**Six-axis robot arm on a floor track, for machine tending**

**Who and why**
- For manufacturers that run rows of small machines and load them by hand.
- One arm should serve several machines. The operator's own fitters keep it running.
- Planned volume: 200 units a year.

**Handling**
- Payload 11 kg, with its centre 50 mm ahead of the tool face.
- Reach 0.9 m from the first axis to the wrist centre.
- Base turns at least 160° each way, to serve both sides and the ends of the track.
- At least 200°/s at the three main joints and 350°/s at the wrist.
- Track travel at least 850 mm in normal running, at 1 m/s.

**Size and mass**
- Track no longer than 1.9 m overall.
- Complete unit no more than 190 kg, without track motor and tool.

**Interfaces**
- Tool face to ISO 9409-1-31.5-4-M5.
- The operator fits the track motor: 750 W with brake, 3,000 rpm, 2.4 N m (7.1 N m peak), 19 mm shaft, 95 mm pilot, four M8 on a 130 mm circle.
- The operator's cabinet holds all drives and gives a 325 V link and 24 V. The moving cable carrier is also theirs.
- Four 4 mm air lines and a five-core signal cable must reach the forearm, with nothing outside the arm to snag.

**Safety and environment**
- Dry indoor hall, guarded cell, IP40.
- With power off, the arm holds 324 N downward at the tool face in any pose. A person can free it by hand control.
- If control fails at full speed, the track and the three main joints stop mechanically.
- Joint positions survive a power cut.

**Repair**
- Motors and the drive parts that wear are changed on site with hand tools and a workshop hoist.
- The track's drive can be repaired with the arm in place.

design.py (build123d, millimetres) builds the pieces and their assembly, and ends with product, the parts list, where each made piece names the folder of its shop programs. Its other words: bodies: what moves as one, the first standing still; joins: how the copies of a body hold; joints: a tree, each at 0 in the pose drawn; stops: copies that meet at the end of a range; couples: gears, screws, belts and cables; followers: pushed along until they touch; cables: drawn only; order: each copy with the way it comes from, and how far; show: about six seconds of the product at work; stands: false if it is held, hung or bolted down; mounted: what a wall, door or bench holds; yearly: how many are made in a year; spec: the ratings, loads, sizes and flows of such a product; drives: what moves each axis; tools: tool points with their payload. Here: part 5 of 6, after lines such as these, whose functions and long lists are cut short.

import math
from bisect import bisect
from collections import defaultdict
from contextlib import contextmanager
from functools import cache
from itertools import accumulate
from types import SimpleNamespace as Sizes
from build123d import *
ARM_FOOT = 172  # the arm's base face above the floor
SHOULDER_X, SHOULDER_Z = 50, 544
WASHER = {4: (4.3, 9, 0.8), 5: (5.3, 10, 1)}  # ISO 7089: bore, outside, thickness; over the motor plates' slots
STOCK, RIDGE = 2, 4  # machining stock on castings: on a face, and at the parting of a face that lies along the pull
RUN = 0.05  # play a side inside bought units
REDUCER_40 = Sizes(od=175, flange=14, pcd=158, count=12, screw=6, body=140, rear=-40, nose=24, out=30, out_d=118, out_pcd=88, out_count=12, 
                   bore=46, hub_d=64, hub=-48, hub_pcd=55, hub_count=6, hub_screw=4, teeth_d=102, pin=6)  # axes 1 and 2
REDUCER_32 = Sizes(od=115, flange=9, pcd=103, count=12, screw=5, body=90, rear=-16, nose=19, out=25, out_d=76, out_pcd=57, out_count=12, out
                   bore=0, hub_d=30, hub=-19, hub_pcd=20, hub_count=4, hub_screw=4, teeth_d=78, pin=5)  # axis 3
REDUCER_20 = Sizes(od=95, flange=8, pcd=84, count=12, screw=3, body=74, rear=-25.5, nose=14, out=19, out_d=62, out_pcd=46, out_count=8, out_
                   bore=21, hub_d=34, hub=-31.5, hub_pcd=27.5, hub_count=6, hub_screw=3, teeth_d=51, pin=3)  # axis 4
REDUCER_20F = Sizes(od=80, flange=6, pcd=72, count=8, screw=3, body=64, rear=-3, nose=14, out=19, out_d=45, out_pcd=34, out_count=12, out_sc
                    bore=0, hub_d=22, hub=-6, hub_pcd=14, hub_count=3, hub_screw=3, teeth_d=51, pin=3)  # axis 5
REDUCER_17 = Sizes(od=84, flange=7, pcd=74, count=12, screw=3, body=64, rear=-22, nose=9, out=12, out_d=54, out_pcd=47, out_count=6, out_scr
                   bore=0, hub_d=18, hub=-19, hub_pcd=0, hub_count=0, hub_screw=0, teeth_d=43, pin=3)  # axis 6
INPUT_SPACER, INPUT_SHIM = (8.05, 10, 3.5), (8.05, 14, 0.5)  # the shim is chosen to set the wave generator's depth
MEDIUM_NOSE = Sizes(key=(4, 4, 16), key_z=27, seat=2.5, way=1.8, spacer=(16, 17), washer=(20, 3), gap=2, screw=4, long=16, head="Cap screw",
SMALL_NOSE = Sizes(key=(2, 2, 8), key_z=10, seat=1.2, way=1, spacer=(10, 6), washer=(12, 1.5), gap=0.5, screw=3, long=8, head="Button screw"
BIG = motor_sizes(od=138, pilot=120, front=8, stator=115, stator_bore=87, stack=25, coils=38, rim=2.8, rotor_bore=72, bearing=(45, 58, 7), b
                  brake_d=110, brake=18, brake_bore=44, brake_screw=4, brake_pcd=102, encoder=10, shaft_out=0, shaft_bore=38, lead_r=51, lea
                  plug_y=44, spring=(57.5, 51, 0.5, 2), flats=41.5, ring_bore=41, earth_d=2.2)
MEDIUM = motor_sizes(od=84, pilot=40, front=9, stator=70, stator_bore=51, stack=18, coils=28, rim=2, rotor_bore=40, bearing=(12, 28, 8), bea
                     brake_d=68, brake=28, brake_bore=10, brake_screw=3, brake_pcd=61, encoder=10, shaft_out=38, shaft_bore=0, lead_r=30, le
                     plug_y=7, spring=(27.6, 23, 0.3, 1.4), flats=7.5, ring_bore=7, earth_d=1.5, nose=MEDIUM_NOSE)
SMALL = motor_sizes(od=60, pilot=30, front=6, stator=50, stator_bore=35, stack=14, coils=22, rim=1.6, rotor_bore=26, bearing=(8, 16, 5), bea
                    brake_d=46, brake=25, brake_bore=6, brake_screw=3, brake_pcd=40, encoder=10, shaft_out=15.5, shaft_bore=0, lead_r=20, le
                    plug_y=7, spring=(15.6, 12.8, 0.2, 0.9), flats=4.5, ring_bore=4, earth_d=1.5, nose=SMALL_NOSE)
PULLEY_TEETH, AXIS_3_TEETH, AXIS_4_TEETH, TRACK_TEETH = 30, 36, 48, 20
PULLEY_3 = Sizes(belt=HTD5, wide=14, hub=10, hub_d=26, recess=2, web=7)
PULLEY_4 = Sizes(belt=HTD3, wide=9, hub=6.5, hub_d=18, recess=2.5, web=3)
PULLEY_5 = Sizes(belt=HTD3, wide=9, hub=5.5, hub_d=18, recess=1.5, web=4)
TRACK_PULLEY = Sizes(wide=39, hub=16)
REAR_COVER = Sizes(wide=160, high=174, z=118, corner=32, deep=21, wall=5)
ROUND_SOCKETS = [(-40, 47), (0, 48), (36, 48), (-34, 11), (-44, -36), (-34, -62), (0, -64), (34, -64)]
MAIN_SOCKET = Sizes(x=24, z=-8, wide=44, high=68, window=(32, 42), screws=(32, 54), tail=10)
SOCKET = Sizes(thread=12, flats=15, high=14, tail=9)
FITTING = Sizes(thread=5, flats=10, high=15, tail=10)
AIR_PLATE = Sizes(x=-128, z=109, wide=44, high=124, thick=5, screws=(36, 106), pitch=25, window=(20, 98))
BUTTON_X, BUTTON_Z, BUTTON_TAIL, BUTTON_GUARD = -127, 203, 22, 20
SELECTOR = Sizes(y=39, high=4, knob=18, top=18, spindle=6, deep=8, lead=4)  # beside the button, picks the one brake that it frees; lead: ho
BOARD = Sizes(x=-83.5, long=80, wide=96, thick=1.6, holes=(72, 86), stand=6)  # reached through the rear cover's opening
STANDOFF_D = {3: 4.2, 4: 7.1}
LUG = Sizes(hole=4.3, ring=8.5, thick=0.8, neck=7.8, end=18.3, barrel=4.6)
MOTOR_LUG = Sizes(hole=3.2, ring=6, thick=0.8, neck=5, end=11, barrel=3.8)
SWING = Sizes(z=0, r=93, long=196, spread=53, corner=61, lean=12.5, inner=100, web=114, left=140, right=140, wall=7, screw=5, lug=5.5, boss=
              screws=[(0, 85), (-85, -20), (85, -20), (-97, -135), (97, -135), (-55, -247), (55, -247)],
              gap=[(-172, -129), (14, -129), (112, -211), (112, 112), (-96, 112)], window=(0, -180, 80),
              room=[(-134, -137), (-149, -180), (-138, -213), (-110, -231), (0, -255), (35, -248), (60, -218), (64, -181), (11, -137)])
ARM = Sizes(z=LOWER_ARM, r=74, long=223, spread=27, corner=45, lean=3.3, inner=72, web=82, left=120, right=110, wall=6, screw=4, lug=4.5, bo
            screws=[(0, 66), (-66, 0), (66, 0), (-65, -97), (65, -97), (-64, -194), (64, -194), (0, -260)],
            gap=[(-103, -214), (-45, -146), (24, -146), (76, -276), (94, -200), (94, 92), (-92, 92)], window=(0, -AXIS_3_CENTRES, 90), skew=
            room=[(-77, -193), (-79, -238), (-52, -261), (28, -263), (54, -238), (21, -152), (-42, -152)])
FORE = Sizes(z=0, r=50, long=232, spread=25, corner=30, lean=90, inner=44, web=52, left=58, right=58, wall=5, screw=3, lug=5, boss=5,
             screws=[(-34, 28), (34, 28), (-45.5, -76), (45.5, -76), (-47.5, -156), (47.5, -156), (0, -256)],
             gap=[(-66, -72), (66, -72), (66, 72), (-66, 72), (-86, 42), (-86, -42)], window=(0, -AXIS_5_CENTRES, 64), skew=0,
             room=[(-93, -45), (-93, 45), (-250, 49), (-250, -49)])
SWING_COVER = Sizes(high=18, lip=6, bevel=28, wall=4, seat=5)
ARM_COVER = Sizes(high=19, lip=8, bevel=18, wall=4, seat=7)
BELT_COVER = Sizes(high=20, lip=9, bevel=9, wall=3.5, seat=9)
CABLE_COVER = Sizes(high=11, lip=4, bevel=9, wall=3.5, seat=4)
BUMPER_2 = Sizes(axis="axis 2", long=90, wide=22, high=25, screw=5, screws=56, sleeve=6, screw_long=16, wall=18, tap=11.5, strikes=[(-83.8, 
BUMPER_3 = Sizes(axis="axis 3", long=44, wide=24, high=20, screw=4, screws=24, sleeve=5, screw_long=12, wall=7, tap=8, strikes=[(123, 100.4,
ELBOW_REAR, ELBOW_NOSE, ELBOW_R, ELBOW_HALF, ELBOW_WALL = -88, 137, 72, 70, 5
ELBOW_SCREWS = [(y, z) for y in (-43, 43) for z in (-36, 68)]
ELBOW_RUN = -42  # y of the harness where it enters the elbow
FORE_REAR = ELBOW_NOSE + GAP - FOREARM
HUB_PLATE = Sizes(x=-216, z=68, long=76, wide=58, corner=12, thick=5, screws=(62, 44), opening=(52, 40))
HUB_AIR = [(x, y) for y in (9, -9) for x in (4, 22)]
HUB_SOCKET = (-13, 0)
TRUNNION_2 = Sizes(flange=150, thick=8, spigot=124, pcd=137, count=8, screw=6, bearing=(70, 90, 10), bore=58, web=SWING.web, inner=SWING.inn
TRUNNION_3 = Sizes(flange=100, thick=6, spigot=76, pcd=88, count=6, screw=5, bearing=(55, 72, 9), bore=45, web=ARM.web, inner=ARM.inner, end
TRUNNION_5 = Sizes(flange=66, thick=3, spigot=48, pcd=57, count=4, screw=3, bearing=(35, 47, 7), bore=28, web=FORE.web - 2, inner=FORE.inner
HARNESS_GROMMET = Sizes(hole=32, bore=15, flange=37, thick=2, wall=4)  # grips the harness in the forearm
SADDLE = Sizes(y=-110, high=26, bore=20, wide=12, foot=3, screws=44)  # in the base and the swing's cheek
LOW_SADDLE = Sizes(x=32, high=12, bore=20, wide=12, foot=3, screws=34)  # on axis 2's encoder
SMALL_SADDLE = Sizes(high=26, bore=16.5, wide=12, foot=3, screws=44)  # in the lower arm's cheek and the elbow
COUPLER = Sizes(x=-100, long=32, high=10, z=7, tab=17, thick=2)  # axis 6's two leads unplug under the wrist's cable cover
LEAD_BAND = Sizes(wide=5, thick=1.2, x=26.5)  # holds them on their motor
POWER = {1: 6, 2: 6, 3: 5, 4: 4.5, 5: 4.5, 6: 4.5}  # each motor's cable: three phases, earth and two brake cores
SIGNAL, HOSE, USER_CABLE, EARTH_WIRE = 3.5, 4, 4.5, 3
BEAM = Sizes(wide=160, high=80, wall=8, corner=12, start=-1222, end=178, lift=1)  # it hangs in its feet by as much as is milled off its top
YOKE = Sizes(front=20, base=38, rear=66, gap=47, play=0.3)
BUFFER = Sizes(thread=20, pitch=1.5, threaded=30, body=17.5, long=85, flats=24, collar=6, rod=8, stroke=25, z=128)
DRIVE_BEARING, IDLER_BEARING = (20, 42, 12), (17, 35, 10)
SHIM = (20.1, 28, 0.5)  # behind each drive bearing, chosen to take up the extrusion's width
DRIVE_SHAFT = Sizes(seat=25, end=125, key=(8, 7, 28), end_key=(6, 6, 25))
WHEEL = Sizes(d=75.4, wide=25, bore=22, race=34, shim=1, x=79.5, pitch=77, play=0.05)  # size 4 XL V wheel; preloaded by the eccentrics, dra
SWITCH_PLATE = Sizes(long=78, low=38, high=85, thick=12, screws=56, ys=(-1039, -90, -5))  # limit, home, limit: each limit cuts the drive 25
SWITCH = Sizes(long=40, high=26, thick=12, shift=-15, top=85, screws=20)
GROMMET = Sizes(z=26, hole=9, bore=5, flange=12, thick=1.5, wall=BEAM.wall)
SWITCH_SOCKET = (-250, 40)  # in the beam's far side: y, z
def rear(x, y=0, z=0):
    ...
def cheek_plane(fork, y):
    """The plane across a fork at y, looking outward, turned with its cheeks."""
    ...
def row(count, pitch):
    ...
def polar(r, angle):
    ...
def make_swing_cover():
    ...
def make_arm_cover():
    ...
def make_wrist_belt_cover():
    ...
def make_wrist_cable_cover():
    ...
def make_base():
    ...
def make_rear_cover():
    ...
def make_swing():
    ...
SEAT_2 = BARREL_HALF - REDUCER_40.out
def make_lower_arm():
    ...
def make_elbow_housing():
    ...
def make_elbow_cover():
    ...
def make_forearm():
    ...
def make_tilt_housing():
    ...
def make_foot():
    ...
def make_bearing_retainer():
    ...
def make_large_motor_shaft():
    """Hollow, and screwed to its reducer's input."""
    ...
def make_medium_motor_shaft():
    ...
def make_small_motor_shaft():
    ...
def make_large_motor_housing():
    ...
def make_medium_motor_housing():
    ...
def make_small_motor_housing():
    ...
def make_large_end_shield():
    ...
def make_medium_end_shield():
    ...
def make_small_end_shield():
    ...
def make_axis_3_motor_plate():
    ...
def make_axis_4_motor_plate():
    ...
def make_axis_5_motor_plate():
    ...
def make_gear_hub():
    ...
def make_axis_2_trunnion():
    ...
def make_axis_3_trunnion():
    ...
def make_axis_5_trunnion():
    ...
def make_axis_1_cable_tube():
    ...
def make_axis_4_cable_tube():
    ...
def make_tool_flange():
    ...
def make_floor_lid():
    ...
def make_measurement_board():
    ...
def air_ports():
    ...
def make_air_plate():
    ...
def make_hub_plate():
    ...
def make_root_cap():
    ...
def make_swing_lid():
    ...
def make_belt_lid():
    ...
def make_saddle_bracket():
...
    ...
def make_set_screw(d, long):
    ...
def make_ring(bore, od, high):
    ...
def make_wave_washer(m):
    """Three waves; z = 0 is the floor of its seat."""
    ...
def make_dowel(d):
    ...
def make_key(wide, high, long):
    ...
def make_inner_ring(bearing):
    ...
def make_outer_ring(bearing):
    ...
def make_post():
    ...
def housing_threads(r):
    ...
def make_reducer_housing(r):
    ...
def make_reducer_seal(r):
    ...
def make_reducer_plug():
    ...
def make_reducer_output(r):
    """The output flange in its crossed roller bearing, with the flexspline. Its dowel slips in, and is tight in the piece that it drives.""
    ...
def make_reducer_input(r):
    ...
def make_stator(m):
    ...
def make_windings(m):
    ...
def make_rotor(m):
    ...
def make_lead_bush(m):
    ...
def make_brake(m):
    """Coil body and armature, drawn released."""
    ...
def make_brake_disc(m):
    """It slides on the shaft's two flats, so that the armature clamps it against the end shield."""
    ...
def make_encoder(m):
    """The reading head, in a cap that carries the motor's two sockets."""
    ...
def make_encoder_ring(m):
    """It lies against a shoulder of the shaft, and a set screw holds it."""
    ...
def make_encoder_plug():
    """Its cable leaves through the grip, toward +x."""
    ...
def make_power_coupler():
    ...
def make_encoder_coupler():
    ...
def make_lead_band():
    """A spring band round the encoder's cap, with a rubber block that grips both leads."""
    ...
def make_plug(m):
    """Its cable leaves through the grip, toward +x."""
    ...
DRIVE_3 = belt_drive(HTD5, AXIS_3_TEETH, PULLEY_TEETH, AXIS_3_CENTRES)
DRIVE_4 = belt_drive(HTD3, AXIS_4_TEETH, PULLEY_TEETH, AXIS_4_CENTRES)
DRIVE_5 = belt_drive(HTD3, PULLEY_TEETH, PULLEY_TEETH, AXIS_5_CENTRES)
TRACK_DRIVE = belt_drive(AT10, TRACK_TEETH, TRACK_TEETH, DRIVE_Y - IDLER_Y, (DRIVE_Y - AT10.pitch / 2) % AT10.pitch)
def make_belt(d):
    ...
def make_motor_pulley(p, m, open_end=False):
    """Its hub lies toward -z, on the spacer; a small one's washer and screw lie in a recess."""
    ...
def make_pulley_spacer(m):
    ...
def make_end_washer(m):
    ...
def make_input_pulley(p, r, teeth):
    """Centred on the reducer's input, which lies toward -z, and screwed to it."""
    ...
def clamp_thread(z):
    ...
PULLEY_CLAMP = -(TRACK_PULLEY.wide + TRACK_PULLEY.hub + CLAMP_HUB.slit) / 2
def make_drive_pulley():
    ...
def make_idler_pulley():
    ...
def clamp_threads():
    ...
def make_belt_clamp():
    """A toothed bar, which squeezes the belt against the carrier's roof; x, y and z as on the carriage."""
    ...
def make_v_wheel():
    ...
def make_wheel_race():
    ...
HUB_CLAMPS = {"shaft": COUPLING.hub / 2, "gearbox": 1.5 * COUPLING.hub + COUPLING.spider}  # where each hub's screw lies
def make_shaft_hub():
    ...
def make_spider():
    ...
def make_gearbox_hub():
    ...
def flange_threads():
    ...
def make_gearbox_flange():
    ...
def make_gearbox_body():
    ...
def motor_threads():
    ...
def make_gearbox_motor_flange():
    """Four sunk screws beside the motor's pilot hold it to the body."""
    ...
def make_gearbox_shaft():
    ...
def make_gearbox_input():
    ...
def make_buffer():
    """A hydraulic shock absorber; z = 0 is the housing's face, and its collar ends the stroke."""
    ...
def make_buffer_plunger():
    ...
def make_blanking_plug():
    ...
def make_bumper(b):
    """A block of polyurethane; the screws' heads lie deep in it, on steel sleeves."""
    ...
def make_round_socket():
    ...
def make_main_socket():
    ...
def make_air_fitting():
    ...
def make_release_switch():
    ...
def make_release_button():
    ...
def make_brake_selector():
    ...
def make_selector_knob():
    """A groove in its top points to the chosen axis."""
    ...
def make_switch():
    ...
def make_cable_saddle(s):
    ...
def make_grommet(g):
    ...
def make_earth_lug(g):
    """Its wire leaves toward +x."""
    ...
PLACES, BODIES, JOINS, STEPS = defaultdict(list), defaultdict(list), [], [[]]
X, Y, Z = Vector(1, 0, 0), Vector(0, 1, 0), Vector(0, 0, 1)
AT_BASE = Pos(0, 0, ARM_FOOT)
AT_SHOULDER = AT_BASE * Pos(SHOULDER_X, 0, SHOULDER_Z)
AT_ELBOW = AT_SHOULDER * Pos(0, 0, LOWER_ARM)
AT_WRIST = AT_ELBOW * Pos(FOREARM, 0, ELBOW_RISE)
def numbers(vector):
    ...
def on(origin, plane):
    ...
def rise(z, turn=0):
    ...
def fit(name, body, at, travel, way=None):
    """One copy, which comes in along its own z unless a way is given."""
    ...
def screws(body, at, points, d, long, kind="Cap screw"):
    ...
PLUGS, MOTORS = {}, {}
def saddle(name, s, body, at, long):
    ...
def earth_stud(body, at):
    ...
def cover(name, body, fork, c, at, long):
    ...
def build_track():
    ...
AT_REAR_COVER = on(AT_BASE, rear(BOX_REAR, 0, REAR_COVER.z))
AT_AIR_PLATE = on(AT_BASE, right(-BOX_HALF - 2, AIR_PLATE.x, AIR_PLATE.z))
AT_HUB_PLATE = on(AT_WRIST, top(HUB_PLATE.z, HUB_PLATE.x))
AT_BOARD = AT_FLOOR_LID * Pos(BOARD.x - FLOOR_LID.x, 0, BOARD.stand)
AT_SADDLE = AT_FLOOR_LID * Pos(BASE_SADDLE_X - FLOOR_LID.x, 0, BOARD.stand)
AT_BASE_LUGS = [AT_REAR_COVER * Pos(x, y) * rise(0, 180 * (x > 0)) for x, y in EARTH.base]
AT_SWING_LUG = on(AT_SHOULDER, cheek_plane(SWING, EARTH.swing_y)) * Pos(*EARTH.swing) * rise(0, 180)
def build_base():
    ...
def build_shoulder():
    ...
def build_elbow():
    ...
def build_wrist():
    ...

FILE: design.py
def build_covers():
    for name, s, body, fork in (("Cable saddle", SADDLE, "swing", SWING), ("Small cable saddle", SMALL_SADDLE, "lower arm", ARM)):
        saddle(name, s, body, on(AT_SHOULDER, cheek_plane(fork, STOCK - fork.web)) * Pos(0, SADDLE.y), 10)
    earth_stud("swing", AT_SWING_LUG)
    for y in (SWING.left, -SWING.right):
        cover("Swing cover", "swing", SWING, SWING_COVER, on(AT_SHOULDER, cheek_plane(SWING, y)), 16)
    for y in (ARM.left, -ARM.right):
        cover("Arm cover", "lower arm", ARM, ARM_COVER, on(AT_SHOULDER, cheek_plane(ARM, y)), 16)
    cover("Wrist belt cover", "forearm", FORE, BELT_COVER, on(AT_WRIST, cheek_plane(FORE, FORE.left)), 16)
    cover("Wrist cable cover", "forearm", FORE, CABLE_COVER, on(AT_WRIST, cheek_plane(FORE, -FORE.right)), 10)
    at = on(AT_ELBOW, rear(ELBOW_REAR))
    fit("Elbow cover", "elbow", at, 40)
    screws("elbow", at * rise(9), ELBOW_SCREWS, 4, 16)


for build in (build_track, build_base, build_shoulder, build_elbow, build_wrist, build_covers):
    build()


# ================================================================ harness
HEADERS = Sizes(x=-28, pitch=13, supply=(10, -41), button=(10, 43), brakes=(33, 0))  # on the board
Z2, Z3, Z4 = (at.position.Z for at in (AT_SHOULDER, AT_ELBOW, AT_WRIST))
WRIST_X, RUN_Z = AT_WRIST.position.X, AT_SADDLE.position.Z + SADDLE.high
SWING_WINDOW, ARM_WINDOW = (on(AT_SHOULDER, cheek_plane(f, 1)) * Pos(*f.window[:2]) for f in (SWING, ARM))
SWING_RUN, ARM_RUN = (STOCK - f.web - SADDLE.high for f in (SWING, ARM))  # y of the harness in the right cheeks
BARREL_RUN, ELBOW_LOOP = SEAT_2 + REDUCER_40.rear + BIG.rear - LOW_SADDLE.high, SHOULDER_X + ELBOW_REAR + SMALL_SADDLE.high


def bends(corners_):
    """Stations (body, point, heading) at the ends of a run and at both ends of each bend; a corner is (body, point, radius)."""
    points = [Vector(p) for _, p, _ in corners_]
    ways = [(b - a).normalized() for a, b in zip(points, points[1:])]
    stations = [(corners_[0][0], points[0], ways[0])]
    for (body, _, radius), p, before, after in zip(corners_[1:], points[1:], ways, ways[1:]):
        reach = radius * math.tan(math.radians(before.get_angle(after)) / 2)
        stations += [(body, p - before * reach, before), (body, p + after * reach, after)]
    return stations + [(corners_[-1][0], points[-1], ways[-1])]


def slack(body, fork, y, bow, radius):
    """From a cheek's saddle to its axis, in a bow that gives the cores length as they twist."""
    return [(body, (on(AT_SHOULDER, cheek_plane(fork, y)) * Pos(*spot)).position, radius) for spot in ((0, -92), (bow, -45), (0, 0))]


TRUNK = bends([
    ("carriage", (-45, 0, RUN_Z), 0), ("carriage", (0, 0, RUN_Z), 30),
    ("swing", (0, 0, SWING_WINDOW.position.Z), 32), ("swing", (SWING_WINDOW.position.X, SWING_RUN, SWING_WINDOW.position.Z), 32), *slack("swing", SWING, SWING_RUN, 50, 28),
    ("lower arm", (SHOULDER_X, BARREL_RUN, Z2), 26), ("lower arm", (SHOULDER_X, BARREL_RUN, Z2 + 56), 30), ("lower arm", (ARM_WINDOW.position.X, -42, Z2 + 102), 30),
    ("lower arm", (ARM_WINDOW.position.X, -42, ARM_WINDOW.position.Z), 26), ("lower arm", (ARM_WINDOW.position.X, ARM_RUN, ARM_WINDOW.position.Z), 26), *slack("lower arm", ARM, ARM_RUN, 42, 22),
    ("elbow", (SHOULDER_X, ELBOW_RUN, Z3), 20), ("elbow", (ELBOW_LOOP, ELBOW_RUN, Z3), 20), ("elbow", (ELBOW_LOOP, 0, Z4), 20), ("elbow", (SHOULDER_X + 50, 0, Z4), 0),
    ("forearm", (WRIST_X + FORE_REAR + 16, 0, Z4), 0)])
LEAVES = {"earth": 2, 2: 7, 3: 9, 4: 17, 5: 19, 6: 19, "hub": 19}  # the corner of the trunk after which each line leaves it
LINES = {"earth": EARTH_WIRE, "user": USER_CABLE, **{f"air {k}": HOSE for k in range(1, 5)}, **{f"power {k}": d for k, d in POWER.items()}, **{f"signal {k}": SIGNAL for k in POWER}}


def laid(bore, names, first=0):
    """Lanes side by side round the inside of a bore."""
    arcs = [LINES[name] / (bore - LINES[name]) for name in names]
    return {name: polar((bore - LINES[name]) / 2, first + 360 * (end - arc / 2) / sum(arcs)) for name, arc, end in zip(names, arcs, accumulate(arcs))}


# The lanes up to each of three corners: the bundle thins out along the arm
BUNDLES = {9: laid(SADDLE.bore, ["power 2", "earth", "power 5", "signal 5", "power 3", "signal 2", "signal 3", "power 4", "signal 4", "power 6", "signal 6"], 60) | laid(11, ["user", "air 1", "air 2", "air 3", "air 4"]),
           17: laid(SMALL_SADDLE.bore, ["air 1", "air 2", "power 5", "signal 5", "air 3", "power 4", "signal 4", "power 6", "signal 6"], 60) | laid(HOSE + USER_CABLE, ["user", "air 4"]),
           19: laid(HARNESS_GROMMET.bore, ["air 1", "air 2", "power 5", "signal 5", "air 3", "air 4", "power 6", "signal 6"], 60) | {"user": (0, 0)}}


def lane(name, corner):
    """The stations of one line in the trunk, up to a corner."""
    side, down, stations, last = Y, -Z, [], TRUNK[0][2]
    for k, (body, point, heading) in enumerate(TRUNK[:2 * corner + 1]):
        if (turn := last.get_angle(heading)) > 0.01:
            side, down = (v.rotate(Axis((0, 0, 0), last.cross(heading)), turn) for v in (side, down))
        u, v = next(lanes for end, lanes in BUNDLES.items() if k <= 2 * end)[name]
        stations.append((body, point + down * u + side * v, heading))
        last = heading
    return stations


def run(body, d, *points):
    return bends([(body, p, 3.15 * d) for p in points])


def cable(d, finish, *runs):
    stations = [s for stations in runs for s in stations]
    kept = [s for s, after in zip(stations, stations[1:]) if (s[1] - after[1]).length > 1] + stations[-1:]
    return {"d": d, "finish": finish, "through": [[body, numbers(point), numbers(heading)] for body, point, heading in kept]}


def from_socket(d, start, fall_x, end):
    """From the rear cover down to the base's floor, and on toward axis 1."""
    return run("carriage", d, start, (fall_x, start.Y, start.Z), (fall_x, end.Y, end.Z), end)


def from_header(axis, end):
    start = (AT_BOARD * Pos(HEADERS.x, row(6, HEADERS.pitch)[axis - 1], BOARD.thick)).position
    return run("carriage", SIGNAL, start, (start.X, start.Y, end.Z), (end.X - 14, end.Y, end.Z), end)


def coupler_end(plug, way):
    """Where a lead of axis 6 meets its coupler: way is -1 behind it and 1 before."""
    return Vector(WRIST_X + COUPLER.x + way * COUPLER.long / 2, STOCK - FORE.web - COUPLER.high / 2, plug.position.Z)


def to_motor(axis, d, start, plug):
    """From the trunk to a motor's plug, or to axis 6's coupler."""
    end, lead, case = plug.position, plug.x_axis.direction, MOTORS[axis].case
    if axis == 2:
        return run(case, d, start, (start.X, start.Y, Z2 + 60), (end.X, end.Y, Z2 + 60), end)
    if axis == 4:
        return run(case, d, start, start + X * 8, (end.X, end.Y, start.Z), end)
    if axis == 6:
        end = coupler_end(plug, -1)
        return run("forearm", d, start, start + X * 20, (WRIST_X - 200, -37, end.Z), (WRIST_X - 168, -37, end.Z), (WRIST_X - 134, end.Y, end.Z), end)
    return run(case, d, start, start + {3: Z, 5: X}[axis] * 18, end + lead * 16, end)


def wrist_lead(d, plug):
    """From its coupler, in a bow of slack, through axis 5's trunnion and the band on axis 6's motor."""
    start, end, pocket = coupler_end(plug, 1), plug.position, -FORE.right - 1.5
    bow = (WRIST_X - 42, pocket, Z4 + math.copysign(34, end.Z - Z4))
    return bends([*(("forearm", p, 3.15 * d) for p in (start, start + X * 10, bow, (WRIST_X, pocket, end.Z))),
                  *(("tilt", p, 3.15 * d) for p in ((WRIST_X, -LEAD_BAND.x, end.Z), (end.X, -LEAD_BAND.x, end.Z), end))])


def motor_earth(k):
    """From the power socket's earth pin, out of the encoder's cap, to the lug on the end shield."""
    m, g = k.m, MOTOR_LUG
    start, turn = ((k.lug * Pos(x, 0, g.barrel / 2)).position for x in (g.end, g.end + 3.4 * m.earth_d))
    beside = (k.at.inverse() * Pos(turn)).position
    cap = Vector(beside.X, beside.Y).normalized() * m.brake_d / 2
    return run(k.case, m.earth_d, start, turn, *((k.at * Pos(p.X, p.Y, m.rear + m.encoder / 2)).position for p in (beside, cap)))


def earth_wires(pin):
    """From the main socket to the base, and from the base to the swing."""
    d, wire = EARTH_WIRE, lambda at, beyond=0: (at * Pos(LUG.end + beyond, 0, LUG.barrel / 2)).position
    near, far = AT_BASE_LUGS
    inside, trunk = pin.X + 30, lane("earth", LEAVES["earth"])
    (_, first, _), (_, last, heading), over = trunk[0], trunk[-1], wire(far, 14)
    return [cable(d, "#a9c400 plastic", run("carriage", d, pin, (inside, pin.Y, pin.Z), (inside, pin.Y, wire(near).Z), (wire(near).X, pin.Y, wire(near).Z), wire(near))),
            cable(d, "#a9c400 plastic", run("carriage", d, wire(far), over, over + X * 34, (over.X + 34, over.Y, first.Z), first - X * 16, first), trunk,
                  run("swing", d, last, last + heading * 12, wire(AT_SWING_LUG, 12), wire(AT_SWING_LUG)))]


def harness():
    face, m = AT_REAR_COVER * rise(REAR_COVER.deep), MAIN_SOCKET
    pins = [(face * Pos(m.x + x, m.z + y, -m.tail)).position for y in row(3, 12) for x in row(3, 9)]
    sockets = [(face * Pos(x, y, -SOCKET.tail)).position for x, y in ROUND_SOCKETS]
    pad = lambda spot: (AT_BOARD * Pos(*spot, BOARD.thick)).position
    cables = []
    for axis, d in POWER.items():
        power, signal = PLUGS[axis]
        fall_x = -128 + 6.5 * axis
        if axis == 1:
            cables += [cable(d, "orange rubber", from_socket(d, pins[6], fall_x + 22, power.position)), cable(SIGNAL, "green rubber", from_header(axis, signal.position))]
        else:
            first, second = (lane(f"{kind} {axis}", LEAVES[axis]) for kind in ("power", "signal"))
            cables += [cable(d, "orange rubber", from_socket(d, pins[axis - 2], fall_x, first[0][1]), first, to_motor(axis, d, first[-1][1], power)),
                       cable(SIGNAL, "green rubber", from_header(axis, second[0][1]), second, to_motor(axis, SIGNAL, second[-1][1], signal))]
        k = MOTORS[axis]
        ends = [(k.at * Pos(k.m.lead_r, 0, z)).position for z in (k.m.shield_front + 1, k.m.brake_rear)]
        cables.append(cable(k.m.lead_d - 0.6, "black rubber", run(k.case, 1, *ends)))
        cables.append(cable(k.m.earth_d, "#a9c400 plastic", motor_earth(k)))
    cables += [cable(d, finish, wrist_lead(d, plug)) for d, finish, plug in zip((POWER[6], SIGNAL), ("orange rubber", "green rubber"), PLUGS[6])]
    hub = AT_HUB_PLATE * rise(HUB_PLATE.thick)
    for k, (port, outlet) in enumerate(zip(air_ports(), HUB_AIR), 1):
        start, end, trunk = (AT_AIR_PLATE * Pos(*port, AIR_PLATE.thick - FITTING.tail)).position, (hub * Pos(*outlet, -FITTING.tail)).position, lane(f"air {k}", LEAVES["hub"])
        first, last = trunk[0][1], trunk[-1][1]
        y = -52 + (start.Z - ARM_FOOT) / 6
        cables.append(cable(HOSE, "blue plastic", run("carriage", HOSE, start, (start.X, y, start.Z), (start.X, y, first.Z), (first.X - 16, first.Y, first.Z), first), trunk,
                            run("forearm", HOSE, last, last + X * 12, (end.X, end.Y, last.Z + 8), end)))
    trunk, end = lane("user", LEAVES["hub"]), (hub * Pos(*HUB_SOCKET, -SOCKET.tail)).position
    cables.append(cable(USER_CABLE, "grey rubber", from_socket(USER_CABLE, sockets[3], -84, trunk[0][1]), trunk, run("forearm", USER_CABLE, trunk[-1][1], (end.X, 0, Z4), (end.X, end.Y, Z4 + 40), end)))
    for start, end in ((sockets[7], pad(HEADERS.supply)), (pins[5], pad(HEADERS.brakes))):
        cables.append(cable(4.5, "black rubber", run("carriage", 4.5, start, (-122, start.Y, start.Z), (-104, end.Y, RUN_Z + 4), (end.X, end.Y, RUN_Z + 4), end)))
    # The button is wired to the selector, and the selector to the board
    tail, end = AT_BASE * Pos(BUTTON_X, 0, BUTTON_Z - BUTTON_TAIL), pad(HEADERS.button)
    button, link, start = ((tail * Pos(0, y)).position for y in (0, SELECTOR.y - SELECTOR.lead, SELECTOR.y + SELECTOR.lead))
    cables.append(cable(SIGNAL, "black rubber", run("carriage", SIGNAL, button, button - Z * 20, link - Z * 20, link)))
    cables.append(cable(4.5, "black rubber", run("carriage", 4.5, start, (start.X, end.Y, RUN_Z - 4), (end.X, end.Y, RUN_Z - 4), end)))
    for k, y in enumerate(SWITCH_PLATE.ys):
        x, y, inside, end = BEAM.wide / 2 + SWITCH_PLATE.thick + SWITCH.thick - 4, y + SWITCH.shift, 52 - 6 * k, Vector(BEAM.wide / 2 - SOCKET.tail, SWITCH_SOCKET[0], SWITCH_SOCKET[1] + row(3, SIGNAL)[k])
        cables.append(cable(SIGNAL, "black rubber", run("frame", SIGNAL, (x, y, SWITCH.top - SWITCH.high), (x, y, GROMMET.z), (inside, y, GROMMET.z), (inside, end.Y, end.Z), end)))
    return cables + earth_wires(pins[8])


# ================================================================ assembly
def copies(name, part):
    return [at * part for at in PLACES[name]]


if __name__ == "__main__":
    assembly = Compound(children=[
        *copies("Beam", make_beam()),  # Beam
        *copies("Foot", make_foot()),  # Foot
        *copies("Track plate", make_track_plate()),  # Track plate
        *copies("V rail", make_v_rail()),  # V rail
        *copies("Drive housing", make_drive_housing()),  # Drive housing
        *copies("Idler housing", make_idler_housing()),  # Idler housing
        *copies("Drive end plate", make_drive_end_plate()),  # Drive end plate
        *copies("Idler end plate", make_idler_end_plate()),  # Idler end plate
        *copies("Idler yoke", make_idler_yoke()),  # Idler yoke
        *copies("Idler axle", make_idler_axle()),  # Idler axle
        *copies("Drive shaft", make_drive_shaft()),  # Drive shaft
        *copies("Bearing cap", make_bearing_cap()),  # Bearing cap
        *copies("Coupling housing", make_coupling_housing()),  # Coupling housing
        *copies("Gearbox adapter", make_gearbox_adapter()),  # Gearbox adapter
        *copies("Switch plate", make_switch_plate()),  # Switch plate
        *copies("Track belt", make_belt(TRACK_DRIVE)),  # Track belt
        *copies("Drive pulley", make_drive_pulley()),  # Drive pulley
        *copies("Idler pulley", make_idler_pulley()),  # Idler pulley
        *copies("Idler spacer", make_ring(17.1, 22, (YOKE.gap - TRACK_PULLEY.wide) / 2 - RUN)),  # Idler spacer
        *copies("Bearing shim", make_ring(*SHIM)),  # Bearing shim
        *copies("Key 8x7x28", make_key(*DRIVE_SHAFT.key)),  # Key 8x7x28
        *copies("Key 6x6x25", make_key(*DRIVE_SHAFT.end_key)),  # Key 6x6x25
        *copies("Coupling shaft hub", make_shaft_hub()),  # Coupling shaft hub
        *copies("Coupling spider", make_spider()),  # Coupling spider
        *copies("Coupling gearbox hub", make_gearbox_hub()),  # Coupling gearbox hub
        *copies("Gearbox flange", make_gearbox_flange()),  # Gearbox flange
        *copies("Gearbox body", make_gearbox_body()),  # Gearbox body
        *copies("Gearbox motor flange", make_gearbox_motor_flange()),  # Gearbox motor flange
        *copies("Gearbox shaft", make_gearbox_shaft()),  # Gearbox shaft
        *copies("Gearbox input", make_gearbox_input()),  # Gearbox input
        *copies("Buffer", make_buffer()),  # Buffer
        *copies("Buffer plunger", make_buffer_plunger()),  # Buffer plunger
        *copies("Track switch", make_switch()),  # Track switch
        *copies("Grommet", make_grommet(GROMMET)),  # Grommet
        *copies("Blanking plug", make_blanking_plug()),  # Blanking plug
        *copies("Wheel plate", make_wheel_plate()),  # Wheel plate
        *copies("Arm plate", make_arm_plate()),  # Arm plate
        *copies("Concentric bushing", make_concentric_bushing()),  # Concentric bushing
        *copies("Eccentric bushing", make_eccentric_bushing()),  # Eccentric bushing
        *copies("Belt anchor", make_belt_anchor()),  # Belt anchor
        *copies("Belt carrier", make_belt_carrier()),  # Belt carrier
        *copies("Wiper", make_wiper()),  # Wiper
        *copies("Mirrored wiper", make_mirrored_wiper()),  # Mirrored wiper
        *copies("Felt", make_felt()),  # Felt
        *copies("Switch flag", make_switch_flag()),  # Switch flag
        *copies("V wheel", make_v_wheel()),  # V wheel
        *copies("V wheel race", make_wheel_race()),  # V wheel race
        *copies("Wheel shim", make_ring(WHEEL.bore, 32, WHEEL.shim)),  # Wheel shim
        *copies("Belt clamp", make_belt_clamp()),  # Belt clamp
        *copies("Washer M4", make_ring(*WASHER[4])),  # Washer M4
        *copies("Washer M5", make_ring(*WASHER[5])),  # Washer M5
        *copies("Dowel 3x8", make_dowel(3)),  # Dowel 3x8
        *copies("Dowel 5x12", make_dowel(5)),  # Dowel 5x12
        *copies("Dowel 6x16", make_dowel(6)),  # Dowel 6x16
        *copies("Dowel 10x20", make_dowel(10)),  # Dowel 10x20
        *copies("Base", make_base()),  # Base
        *copies("Swing", make_swing()),  # Swing
        *copies("Lower arm", make_lower_arm()),  # Lower arm
        *copies("Elbow housing", make_elbow_housing()),  # Elbow housing
        *copies("Forearm", make_forearm()),  # Forearm
        *copies("Tilt housing", make_tilt_housing()),  # Tilt housing
        *copies("Rear cover", make_rear_cover()),  # Rear cover
        *copies("Swing cover", make_swing_cover()),  # Swing cover
        *copies("Arm cover", make_arm_cover()),  # Arm cover
        *copies("Elbow cover", make_elbow_cover()),  # Elbow cover
        *copies("Wrist belt cover", make_wrist_belt_cover()),  # Wrist belt cover
        *copies("Wrist cable cover", make_wrist_cable_cover()),  # Wrist cable cover
        *copies("Swing lid", make_swing_lid()),  # Swing lid
        *copies("Floor lid", make_floor_lid()),  # Floor lid
        *copies("Air plate", make_air_plate()),  # Air plate
        *copies("Hub plate", make_hub_plate()),  # Hub plate
        *copies("Root cap", make_root_cap()),  # Root cap
        *copies("Belt lid", make_belt_lid()),  # Belt lid
        *copies("Calibration block", make_calibration_block()),  # Calibration block
        *copies("Tool flange", make_tool_flange()),  # Tool flange
        *copies("Gear hub", make_gear_hub()),  # Gear hub
        *copies("Axis 2 trunnion", make_axis_2_trunnion()),  # Axis 2 trunnion
        *copies("Axis 3 trunnion", make_axis_3_trunnion()),  # Axis 3 trunnion
        *copies("Axis 5 trunnion", make_axis_5_trunnion()),  # Axis 5 trunnion
        *copies("Axis 1 cable tube", make_axis_1_cable_tube()),  # Axis 1 cable tube
        *copies("Axis 4 cable tube", make_axis_4_cable_tube()),  # Axis 4 cable tube
        *copies("Axis 3 motor plate", make_axis_3_motor_plate()),  # Axis 3 motor plate
        *copies("Axis 4 motor plate", make_axis_4_motor_plate()),  # Axis 4 motor plate
        *copies("Axis 5 motor plate", make_axis_5_motor_plate()),  # Axis 5 motor plate
        *copies("Saddle bracket", make_saddle_bracket()),  # Saddle bracket
        *copies("Stop shoe", make_stop_shoe()),  # Stop shoe
        *copies("Stop buffer", make_stop_buffer()),  # Stop buffer
        *copies("Stop dog", make_stop_dog()),  # Stop dog
        *copies("Stop horn", make_stop_horn()),  # Stop horn
        *copies("Axis 2 bumper", make_bumper(BUMPER_2)),  # Axis 2 bumper
        *copies("Axis 3 bumper", make_bumper(BUMPER_3)),  # Axis 3 bumper
        *copies("Size 40 fast reducer housing", make_reducer_housing(REDUCER_40)),  # Size 40 fast reducer housing
        *copies("Size 40 fast reducer seal", make_reducer_seal(REDUCER_40)),  # Size 40 fast reducer seal
        *copies("Size 40 fast reducer output", make_reducer_output(REDUCER_40)),  # Size 40 fast reducer output
        *copies("Size 40 fast reducer input", make_reducer_input(REDUCER_40)),  # Size 40 fast reducer input
        *copies("Size 40 reducer housing", make_reducer_housing(REDUCER_40)),  # Size 40 reducer housing
        *copies("Size 40 reducer seal", make_reducer_seal(REDUCER_40)),  # Size 40 reducer seal
        *copies("Size 40 reducer output", make_reducer_output(REDUCER_40)),  # Size 40 reducer output
        *copies("Size 40 reducer input", make_reducer_input(REDUCER_40)),  # Size 40 reducer input
        *copies("Size 32 reducer housing", make_reducer_housing(REDUCER_32)),  # Size 32 reducer housing
        *copies("Size 32 reducer seal", make_reducer_seal(REDUCER_32)),  # Size 32 reducer seal
        *copies("Size 32 reducer output", make_reducer_output(REDUCER_32)),  # Size 32 reducer output
        *copies("Size 32 reducer input", make_reducer_input(REDUCER_32)),  # Size 32 reducer input
        *copies("Size 20 hollow reducer housing", make_reducer_housing(REDUCER_20)),  # Size 20 hollow reducer housing
        *copies("Size 20 hollow reducer seal", make_reducer_seal(REDUCER_20)),  # Size 20 hollow reducer seal
        *copies("Size 20 hollow reducer output", make_reducer_output(REDUCER_20)),  # Size 20 hollow reducer output
        *copies("Size 20 hollow reducer input", make_reducer_input(REDUCER_20)),  # Size 20 hollow reducer input
        *copies("Size 20 flat reducer housing", make_reducer_housing(REDUCER_20F)),  # Size 20 flat reducer housing
        *copies("Size 20 flat reducer seal", make_reducer_seal(REDUCER_20F)),  # Size 20 flat reducer seal
        *copies("Size 20 flat reducer output", make_reducer_output(REDUCER_20F)),  # Size 20 flat reducer output
        *copies("Size 20 flat reducer input", make_reducer_input(REDUCER_20F)),  # Size 20 flat reducer input
        *copies("Size 17 reducer housing", make_reducer_housing(REDUCER_17)),  # Size 17 reducer housing
        *copies("Size 17 reducer seal", make_reducer_seal(REDUCER_17)),  # Size 17 reducer seal
        *copies("Size 17 reducer output", make_reducer_output(REDUCER_17)),  # Size 17 reducer output
        *copies("Size 17 reducer input", make_reducer_input(REDUCER_17)),  # Size 17 reducer input
        *copies("Reducer plug", make_reducer_plug()),  # Reducer plug
        *copies("Axis 3 belt", make_belt(DRIVE_3)),  # Axis 3 belt
        *copies("Axis 3 input pulley", make_input_pulley(PULLEY_3, REDUCER_32, AXIS_3_TEETH)),  # Axis 3 input pulley
        *copies("Axis 4 belt", make_belt(DRIVE_4)),  # Axis 4 belt
        *copies("Axis 4 input pulley", make_input_pulley(PULLEY_4, REDUCER_20, AXIS_4_TEETH)),  # Axis 4 input pulley
        *copies("Axis 5 belt", make_belt(DRIVE_5)),  # Axis 5 belt
        *copies("Axis 5 input pulley", make_input_pulley(PULLEY_5, REDUCER_20F, PULLEY_TEETH)),  # Axis 5 input pulley
        *copies("Medium motor pulley", make_motor_pulley(PULLEY_3, MEDIUM)),  # Medium motor pulley
        *copies("Small motor pulley", make_motor_pulley(PULLEY_5, SMALL)),  # Small motor pulley
        *copies("Axis 4 motor pulley", make_motor_pulley(PULLEY_4, SMALL, open_end=True)),  # Axis 4 motor pulley
        *copies("Medium pulley spacer", make_pulley_spacer(MEDIUM)),  # Medium pulley spacer
        *copies("Small pulley spacer", make_pulley_spacer(SMALL)),  # Small pulley spacer
        *copies("Medium end washer", make_end_washer(MEDIUM)),  # Medium end washer
        *copies("Small end washer", make_end_washer(SMALL)),  # Small end washer
        *copies("Key 4x4x16", make_key(*MEDIUM_NOSE.key)),  # Key 4x4x16
        *copies("Key 2x2x8", make_key(*SMALL_NOSE.key)),  # Key 2x2x8
        *copies("Input spacer", make_ring(*INPUT_SPACER)),  # Input spacer
        *copies("Input shim", make_ring(*INPUT_SHIM)),  # Input shim
        *copies("Motor post", make_post()),  # Motor post
        *copies("Large motor housing", make_large_motor_housing()),  # Large motor housing
        *copies("Large motor shaft", make_large_motor_shaft()),  # Large motor shaft
        *copies("Large end shield", make_large_end_shield()),  # Large end shield
        *copies("Large stator", make_stator(BIG)),  # Large stator
        *copies("Large windings", make_windings(BIG)),  # Large windings
        *copies("Large rotor", make_rotor(BIG)),  # Large rotor
        *copies("Large lead bush", make_lead_bush(BIG)),  # Large lead bush
        *copies("Large brake", make_brake(BIG)),  # Large brake
        *copies("Large brake disc", make_brake_disc(BIG)),  # Large brake disc
        *copies("Large encoder", make_encoder(BIG)),  # Large encoder
        *copies("Large encoder ring", make_encoder_ring(BIG)),  # Large encoder ring
        *copies("Large wave washer", make_wave_washer(BIG)),  # Large wave washer
        *copies("Medium motor housing", make_medium_motor_housing()),  # Medium motor housing
        *copies("Medium motor shaft", make_medium_motor_shaft()),  # Medium motor shaft
        *copies("Medium end shield", make_medium_end_shield()),  # Medium end shield
        *copies("Medium stator", make_stator(MEDIUM)),  # Medium stator
        *copies("Medium windings", make_windings(MEDIUM)),  # Medium windings
        *copies("Medium rotor", make_rotor(MEDIUM)),  # Medium rotor
        *copies("Medium lead bush", make_lead_bush(MEDIUM)),  # Medium lead bush
        *copies("Medium brake", make_brake(MEDIUM)),  # Medium brake
        *copies("Medium brake disc", make_brake_disc(MEDIUM)),  # Medium brake disc
        *copies("Medium encoder", make_encoder(MEDIUM)),  # Medium encoder

        *copies("Medium encoder ring", make_encoder_ring(MEDIUM)),  # Medium encoder ring
        *copies("Medium wave washer", make_wave_washer(MEDIUM)),  # Medium wave washer
        *copies("Small motor housing", make_small_motor_housing()),  # Small motor housing
        *copies("Small motor shaft", make_small_motor_shaft()),  # Small motor shaft
        *copies("Small end shield", make_small_end_shield()),  # Small end shield
        *copies("Bearing retainer", make_bearing_retainer()),  # Bearing retainer
        *copies("Small stator", make_stator(SMALL)),  # Small stator
        *copies("Small windings", make_windings(SMALL)),  # Small windings
        *copies("Small rotor", make_rotor(SMALL)),  # Small rotor
        *copies("Small lead bush", make_lead_bush(SMALL)),  # Small lead bush
        *copies("Small brake", make_brake(SMALL)),  # Small brake
        *copies("Small brake disc", make_brake_disc(SMALL)),  # Small brake disc
        *copies("Small encoder", make_encoder(SMALL)),  # Small encoder
        *copies("Small encoder ring", make_encoder_ring(SMALL)),  # Small encoder ring
        *copies("Small wave washer", make_wave_washer(SMALL)),  # Small wave washer
        *copies("Bearing 688 inner ring", make_inner_ring(SMALL.bearing)),  # Bearing 688 inner ring
        *copies("Bearing 688 outer ring", make_outer_ring(SMALL.bearing)),  # Bearing 688 outer ring
        *copies("Bearing 6001 inner ring", make_inner_ring(MEDIUM.bearing)),  # Bearing 6001 inner ring
        *copies("Bearing 6001 outer ring", make_outer_ring(MEDIUM.bearing)),  # Bearing 6001 outer ring
        *copies("Bearing 6003 inner ring", make_inner_ring(IDLER_BEARING)),  # Bearing 6003 inner ring
        *copies("Bearing 6003 outer ring", make_outer_ring(IDLER_BEARING)),  # Bearing 6003 outer ring
        *copies("Bearing 6004 inner ring", make_inner_ring(DRIVE_BEARING)),  # Bearing 6004 inner ring
        *copies("Bearing 6004 outer ring", make_outer_ring(DRIVE_BEARING)),  # Bearing 6004 outer ring
        *copies("Bearing 6807 inner ring", make_inner_ring(TRUNNION_5.bearing)),  # Bearing 6807 inner ring
        *copies("Bearing 6807 outer ring", make_outer_ring(TRUNNION_5.bearing)),  # Bearing 6807 outer ring
        *copies("Bearing 6809 inner ring", make_inner_ring(BIG.bearing)),  # Bearing 6809 inner ring
        *copies("Bearing 6809 outer ring", make_outer_ring(BIG.bearing)),  # Bearing 6809 outer ring
        *copies("Bearing 6811 inner ring", make_inner_ring(TRUNNION_3.bearing)),  # Bearing 6811 inner ring
        *copies("Bearing 6811 outer ring", make_outer_ring(TRUNNION_3.bearing)),  # Bearing 6811 outer ring
        *copies("Bearing 6814 inner ring", make_inner_ring(TRUNNION_2.bearing)),  # Bearing 6814 inner ring
        *copies("Bearing 6814 outer ring", make_outer_ring(TRUNNION_2.bearing)),  # Bearing 6814 outer ring
        *copies("Measurement board", make_measurement_board()),  # Measurement board
        *copies("Board standoff", make_ring(3, STANDOFF_D[3], BOARD.stand)),  # Board standoff
        *copies("Saddle standoff", make_ring(4, STANDOFF_D[4], BOARD.stand)),  # Saddle standoff
        *copies("Large motor plug", make_plug(BIG)),  # Large motor plug
        *copies("Motor plug", make_plug(SMALL)),  # Motor plug
        *copies("Encoder plug", make_encoder_plug()),  # Encoder plug
        *copies("Power coupler", make_power_coupler()),  # Power coupler
        *copies("Encoder coupler", make_encoder_coupler()),  # Encoder coupler
        *copies("Lead band", make_lead_band()),  # Lead band
        *copies("Harness grommet", make_grommet(HARNESS_GROMMET)),  # Harness grommet
        *copies("Earth lug", make_earth_lug(LUG)),  # Earth lug
        *copies("Motor earth lug", make_earth_lug(MOTOR_LUG)),  # Motor earth lug
        *copies("Cable saddle", make_cable_saddle(SADDLE)),  # Cable saddle
        *copies("Low cable saddle", make_cable_saddle(LOW_SADDLE)),  # Low cable saddle
        *copies("Small cable saddle", make_cable_saddle(SMALL_SADDLE)),  # Small cable saddle
        *copies("Main socket", make_main_socket()),  # Main socket
        *copies("Round socket", make_round_socket()),  # Round socket
        *copies("Air fitting", make_air_fitting()),  # Air fitting
        *copies("Brake release switch", make_release_switch()),  # Brake release switch
        *copies("Brake release button", make_release_button()),  # Brake release button
        *copies("Brake selector", make_brake_selector()),  # Brake selector
        *copies("Brake selector knob", make_selector_knob()),  # Brake selector knob
        *copies("Button screw M3x6", make_button_screw(3, 6)),  # Button screw M3x6
        *copies("Button screw M3x8", make_button_screw(3, 8)),  # Button screw M3x8
        *copies("Button screw M3x10", make_button_screw(3, 10)),  # Button screw M3x10
        *copies("Button screw M3x12", make_button_screw(3, 12)),  # Button screw M3x12
        *copies("Button screw M4x10", make_button_screw(4, 10)),  # Button screw M4x10
        *copies("Button screw M4x12", make_button_screw(4, 12)),  # Button screw M4x12
        *copies("Button screw M5x8", make_button_screw(5, 8)),  # Button screw M5x8
        *copies("Button screw M5x20", make_button_screw(5, 20)),  # Button screw M5x20
        *copies("Button screw M8x16", make_button_screw(8, 16)),  # Button screw M8x16
        *copies("Button screw M8x25", make_button_screw(8, 25)),  # Button screw M8x25
        *copies("Cap screw M2.5x40", make_cap_screw(2.5, 40)),  # Cap screw M2.5x40
        *copies("Cap screw M3x4", make_cap_screw(3, 4)),  # Cap screw M3x4
        *copies("Cap screw M3x8", make_cap_screw(3, 8)),  # Cap screw M3x8
        *copies("Cap screw M3x10", make_cap_screw(3, 10)),  # Cap screw M3x10
        *copies("Cap screw M3x12", make_cap_screw(3, 12)),  # Cap screw M3x12
        *copies("Cap screw M3x14", make_cap_screw(3, 14)),  # Cap screw M3x14
        *copies("Cap screw M3x16", make_cap_screw(3, 16)),  # Cap screw M3x16
        *copies("Cap screw M3x40", make_cap_screw(3, 40)),  # Cap screw M3x40
        *copies("Cap screw M3x45", make_cap_screw(3, 45)),  # Cap screw M3x45
        *copies("Cap screw M4x8", make_cap_screw(4, 8)),  # Cap screw M4x8
        *copies("Cap screw M4x10", make_cap_screw(4, 10)),  # Cap screw M4x10
        *copies("Cap screw M4x12", make_cap_screw(4, 12)),  # Cap screw M4x12
        *copies("Cap screw M4x16", make_cap_screw(4, 16)),  # Cap screw M4x16
        *copies("Cap screw M4x20", make_cap_screw(4, 20)),  # Cap screw M4x20
        *copies("Cap screw M4x25", make_cap_screw(4, 25)),  # Cap screw M4x25
        *copies("Cap screw M4x35", make_cap_screw(4, 35)),  # Cap screw M4x35
        *copies("Cap screw M4x45", make_cap_screw(4, 45)),  # Cap screw M4x45
        *copies("Cap screw M4x55", make_cap_screw(4, 55)),  # Cap screw M4x55
        *copies("Cap screw M5x16", make_cap_screw(5, 16)),  # Cap screw M5x16
        *copies("Cap screw M5x20", make_cap_screw(5, 20)),  # Cap screw M5x20
        *copies("Cap screw M5x70", make_cap_screw(5, 70)),  # Cap screw M5x70
        *copies("Cap screw M6x16", make_cap_screw(6, 16)),  # Cap screw M6x16
        *copies("Cap screw M6x20", make_cap_screw(6, 20)),  # Cap screw M6x20
        *copies("Cap screw M6x25", make_cap_screw(6, 25)),  # Cap screw M6x25
        *copies("Cap screw M6x30", make_cap_screw(6, 30)),  # Cap screw M6x30
        *copies("Cap screw M6x35", make_cap_screw(6, 35)),  # Cap screw M6x35
        *copies("Cap screw M6x70", make_cap_screw(6, 70)),  # Cap screw M6x70
        *copies("Cap screw M8x16", make_cap_screw(8, 16)),  # Cap screw M8x16
        *copies("Cap screw M8x30", make_cap_screw(8, 30)),  # Cap screw M8x30
        *copies("Cap screw M8x40", make_cap_screw(8, 40)),  # Cap screw M8x40
        *copies("Cap screw M8x60", make_cap_screw(8, 60)),  # Cap screw M8x60
        *copies("Cap screw M8x70", make_cap_screw(8, 70)),  # Cap screw M8x70
        *copies("Cap screw M10x70", make_cap_screw(10, 70)),  # Cap screw M10x70
        *copies("Cap screw M16x40", make_cap_screw(16, 40)),  # Cap screw M16x40
        *copies("Countersunk screw M3x8", make_countersunk_screw(3, 8)),  # Countersunk screw M3x8
        *copies("Countersunk screw M4x10", make_countersunk_screw(4, 10)),  # Countersunk screw M4x10
        *copies("Countersunk screw M6x50", make_countersunk_screw(6, 50)),  # Countersunk screw M6x50
        *copies("Hexagon screw M12x50", make_hexagon_screw(12, 50)),  # Hexagon screw M12x50
        *copies("Set screw M3x5", make_set_screw(3, 5)),  # Set screw M3x5
        *copies("Set screw M10x16", make_set_screw(10, 16)),  # Set screw M10x16
    ])

# ================================================================ product
CAST, ALLOY, EXTRUDED, C45 = "aluminium A356", "aluminium 6061-T6", "aluminium 6063-T6", "steel C45"
WHITE, CREAM, GREY, BLACKENED, BRIGHT = "#f8f7f2 paint", "#f4efe0 paint", "#a9acad anodised aluminium", "blackened steel", "bright steel"
STRAIN_WAVE = {"Size 40 fast": "strain wave reducer, hollow unit 40, 80 to 1, 206 N m, 4000 rpm, crossed roller output bearing, bore 46, with motor face",
               "Size 40": "strain wave reducer, hollow unit 40, 100 to 1, 265 N m, 4000 rpm, crossed roller output bearing, bore 46, with motor face",
               "Size 32": "strain wave reducer, flat unit 32, 100 to 1, 96 N m, oil filled for 7000 rpm, crossed roller output bearing",
               "Size 20 hollow": "strain wave reducer, hollow unit 20, 50 to 1, 25 N m, crossed roller output bearing, bore 21, with motor face",
               "Size 20 flat": "strain wave reducer, flat unit 20, 80 to 1, 24 N m, crossed roller output bearing",
               "Size 17": "strain wave reducer, unit 17, 50 to 1, 16 N m, crossed roller output bearing, with motor face"}
FRAMELESS = {"Large": "frameless servo motor 115 x 25, bore 72, 4.3 N m, wound for 325 V, 5 A", "Medium": "frameless servo motor 70 x 18, bore 40, 1.25 N m, wound for 325 V, 2.6 A",
             "Small": "frameless servo motor 50 x 14, bore 26, 0.42 N m, wound for 325 V, 1 A"}
BRAKES = {"Large": "spring-applied brake 6.5 N m, 24 V, 14 W, bore 44", "Medium": "spring-applied brake 2.5 N m, 24 V, 11 W, bore 10", "Small": "spring-applied brake 0.5 N m, 24 V, 7 W, bore 6"}
ENCODERS = {size: f"reading head of a multi-turn absolute magnetic encoder, 20 bit, 5 V, RS-485, 15 uA from a 3.6 V cell, for a ring of {m.brake_bore + 16}, steel sleeves in its screw holes"
            for size, m in (("Large", BIG), ("Medium", MEDIUM), ("Small", SMALL))}
PLANETARY = "planetary gearbox 120, 10 to 1, 95 N m"
GUIDE_WHEEL = "V guide wheel size 4 XL, 90 degrees, sealed double-row ball bearing, bore 22, 14 kN radial, 6.5 kN axial"
SHOCK_ABSORBER = "hydraulic shock absorber M20 x 1.5, stroke 25, 130 J, spring return"
PUSH_BUTTON = "guarded stainless push button M16 x 1, momentary, 24 V, 3 A"
ROTARY_SWITCH = "rotary selector switch M16 x 1, one pole, 6 positions at 30 degrees, 24 V, carries 1 A"


def made(folder, material, finish):
    return {"folder": folder, "material": material, "finish": finish}


def bought(name, material, finish, grams, listed=None, **words):
    return {"bought": name, "material": material, "finish": finish, "grams": grams, **({"threads": listed} if listed else {}), **words}


PIECES = {
    # track
    "Beam": made("beam", "mild steel S235", CREAM),
    "Foot": made("foot", CAST, "#a9acad paint"),
    "Track plate": made("track_plate", EXTRUDED, GREY),
    "V rail": made("v_rail", C45, "#4a4a46 steel"),
    "Drive housing": made("drive_housing", EXTRUDED, GREY),
    "Idler housing": made("idler_housing", EXTRUDED, GREY),
    "Drive end plate": made("drive_end_plate", ALLOY, GREY),
    "Idler end plate": made("idler_end_plate", ALLOY, GREY),
    "Idler yoke": made("idler_yoke", ALLOY, "aluminium"),
    "Idler axle": made("idler_axle", C45, BLACKENED),
    "Drive shaft": made("drive_shaft", C45, BLACKENED),
    "Bearing cap": made("bearing_cap", ALLOY, GREY),
    "Coupling housing": made("coupling_housing", ALLOY, "#46709f anodised aluminium"),
    "Gearbox adapter": made("gearbox_adapter", ALLOY, GREY),
    "Switch plate": made("switch_plate", ALLOY, "black anodised aluminium"),
    "Track belt": bought("timing belt AT10, 32 wide, polyurethane with steel cords, open length of 3240", "TPU", "#ecebe2 plastic", 615, flexible=True),
    "Drive pulley": bought("timing pulley AT10, 20 teeth, 32 mm belt, steel, clamp hub, bore 25, keyway", "steel", BLACKENED, 930, clamp_thread(PULLEY_CLAMP)),
    "Idler pulley": bought("timing pulley AT10, 20 teeth, 32 mm belt, for two bearings 6003", "aluminium", "aluminium", 210),
    "Idler spacer": bought("spacer sleeve 17 x 22 x 4", "steel", "zinc steel", 5),
    "Bearing shim": bought("shim ring DIN988 20 x 28 x 0.5", "steel", BRIGHT, 1.2),
    "Key 8x7x28": bought("parallel key DIN6885 A 8 x 7 x 28", C45, BRIGHT, 12),
    "Key 6x6x25": bought("parallel key DIN6885 A 6 x 6 x 25", C45, BRIGHT, 7),
    "Coupling shaft hub": bought("jaw coupling clamp hub 55, steel, bore 20, keyway", "steel", BLACKENED, 520, clamp_thread(HUB_CLAMPS["shaft"])),
    "Coupling spider": bought("spider for a jaw coupling 55, 64 Shore D, 75 N m, 150 N m peak", "TPU", "green plastic", 18),
    "Coupling gearbox hub": bought("jaw coupling clamp hub 55, steel, bore 25, keyway", "steel", BLACKENED, 480, clamp_thread(HUB_CLAMPS["gearbox"])),
    "Gearbox flange": bought(PLANETARY, "aluminium", GREY, 850, flange_threads()),
    "Gearbox body": bought(PLANETARY, "alloy steel", "#30302e paint", 3800),
    "Gearbox motor flange": bought(PLANETARY, "aluminium", GREY, 1500, motor_threads()),
    "Gearbox shaft": bought(PLANETARY, "alloy steel", BRIGHT, 1600),
    "Gearbox input": bought(PLANETARY, "alloy steel", BRIGHT, 780),
    "Buffer": bought(SHOCK_ABSORBER, "steel", BLACKENED, 175, threads(0, [(0, 0)], BUFFER.thread, -BUFFER.threaded, BUFFER.pitch, male=True)),
    "Buffer plunger": bought(SHOCK_ABSORBER, "steel", BRIGHT, 19),
    "Track switch": bought("inductive proximity switch 40 x 26 x 12, 24 V, range 4", "PBT-GF30", "black plastic", 25),
    "Grommet": bought("rubber grommet for a hole of 9 in a wall of 8", "rubber", "black rubber", 1),
    "Blanking plug": bought("rubber blanking plug for a hole of 15", "rubber NBR", "black rubber", 1.4),
    # carriage
    "Wheel plate": made("wheel_plate", C45, "zinc steel"),
    "Arm plate": made("arm_plate", ALLOY, "#2f2f2d anodised aluminium"),
    "Concentric bushing": made("concentric_bushing", C45, BLACKENED),
    "Eccentric bushing": made("eccentric_bushing", C45, BLACKENED),
    "Belt anchor": made("belt_anchor", C45, BLACKENED),
    "Belt carrier": made("belt_carrier", ALLOY, GREY),
    "Wiper": made("wiper", "PA12", "#77797a plastic"),
    "Mirrored wiper": made("mirrored_wiper", "PA12", "#77797a plastic"),
    "Felt": made("felt", "felt", "white felt"),
    "Switch flag": made("switch_flag", "mild steel S235", "zinc steel"),
    "V wheel": bought(GUIDE_WHEEL, "bearing steel", BRIGHT, 500),
    "V wheel race": bought(GUIDE_WHEEL, "bearing steel", BRIGHT, 100),
    "Wheel shim": bought("shim ring DIN988 22 x 32 x 1", "steel", BRIGHT, 3.3),
    "Belt clamp": bought("belt clamp plate AT10 for a 32 mm belt, 22 teeth, tapped M4", "aluminium", "aluminium", 195, clamp_threads()),
    "Washer M4": {"bought": "ISO7089 M4"},
    "Washer M5": {"bought": "ISO7089 M5"},
    "Dowel 3x8": {"bought": "ISO2338 3x8"},
    "Dowel 5x12": {"bought": "ISO2338 5x12"},
    "Dowel 6x16": {"bought": "ISO2338 6x16"},
    "Dowel 10x20": {"bought": "ISO2338 10x20"},
    # links and covers
    "Base": made("base", CAST, WHITE),
    "Swing": made("swing", CAST, WHITE),
    "Lower arm": made("lower_arm", CAST, WHITE),
    "Elbow housing": made("elbow_housing", CAST, WHITE),
    "Forearm": made("forearm", CAST, WHITE),
    "Tilt housing": made("tilt_housing", CAST, WHITE),
    "Rear cover": made("rear_cover", CAST, WHITE),
    "Swing cover": made("swing_cover", CAST, WHITE),
    "Arm cover": made("arm_cover", CAST, WHITE),
    "Elbow cover": made("elbow_cover", CAST, WHITE),
    "Wrist belt cover": made("wrist_belt_cover", CAST, WHITE),
    "Wrist cable cover": made("wrist_cable_cover", CAST, WHITE),
    "Swing lid": made("swing_lid", ALLOY, WHITE),
    "Floor lid": made("floor_lid", "mild steel S235", "zinc steel"),
    "Air plate": made("air_plate", ALLOY, WHITE),
    "Hub plate": made("hub_plate", ALLOY, WHITE),
    "Root cap": made("root_cap", ALLOY, WHITE),
    "Belt lid": made("belt_lid", ALLOY, WHITE),
    "Calibration block": made("calibration_block", C45, "zinc steel"),
    "Tool flange": made("tool_flange", C45, BLACKENED),
    # joints
    "Gear hub": made("gear_hub", C45, BLACKENED),
    "Axis 2 trunnion": made("axis_2_trunnion", C45, BLACKENED),
    "Axis 3 trunnion": made("axis_3_trunnion", ALLOY, "aluminium"),
    "Axis 5 trunnion": made("axis_5_trunnion", ALLOY, "aluminium"),
    "Axis 1 cable tube": made("axis_1_cable_tube", ALLOY, "aluminium"),
    "Axis 4 cable tube": made("axis_4_cable_tube", ALLOY, "aluminium"),
    "Axis 3 motor plate": made("axis_3_motor_plate", ALLOY, "aluminium"),
    "Axis 4 motor plate": made("axis_4_motor_plate", ALLOY, "aluminium"),
    "Axis 5 motor plate": made("axis_5_motor_plate", ALLOY, "aluminium"),
    "Saddle bracket": made("saddle_bracket", ALLOY, "aluminium"),
    "Stop shoe": made("stop_shoe", C45, BLACKENED),
    "Stop buffer": made("stop_buffer", "TPU", "black plastic"),  # 60 Shore D
    "Stop dog": made("stop_dog", C45, BLACKENED),
    "Stop horn": made("stop_horn", ALLOY, WHITE),
    "Axis 2 bumper": bought("polyurethane bumper 90 x 22 x 25, 95 Shore A, with two steel sleeves", "TPU", "#f4efe0 plastic", 56),
    "Axis 3 bumper": bought("polyurethane bumper 44 x 24 x 20, 95 Shore A, with two steel sleeves", "TPU", "#f4efe0 plastic", 23),
    "Size 40 fast reducer housing": bought(STRAIN_WAVE["Size 40 fast"], "alloy steel", BLACKENED, 5230, housing_threads(REDUCER_40)),
    "Size 40 fast reducer seal": bought(STRAIN_WAVE["Size 40 fast"], "rubber NBR", "black rubber", 6),
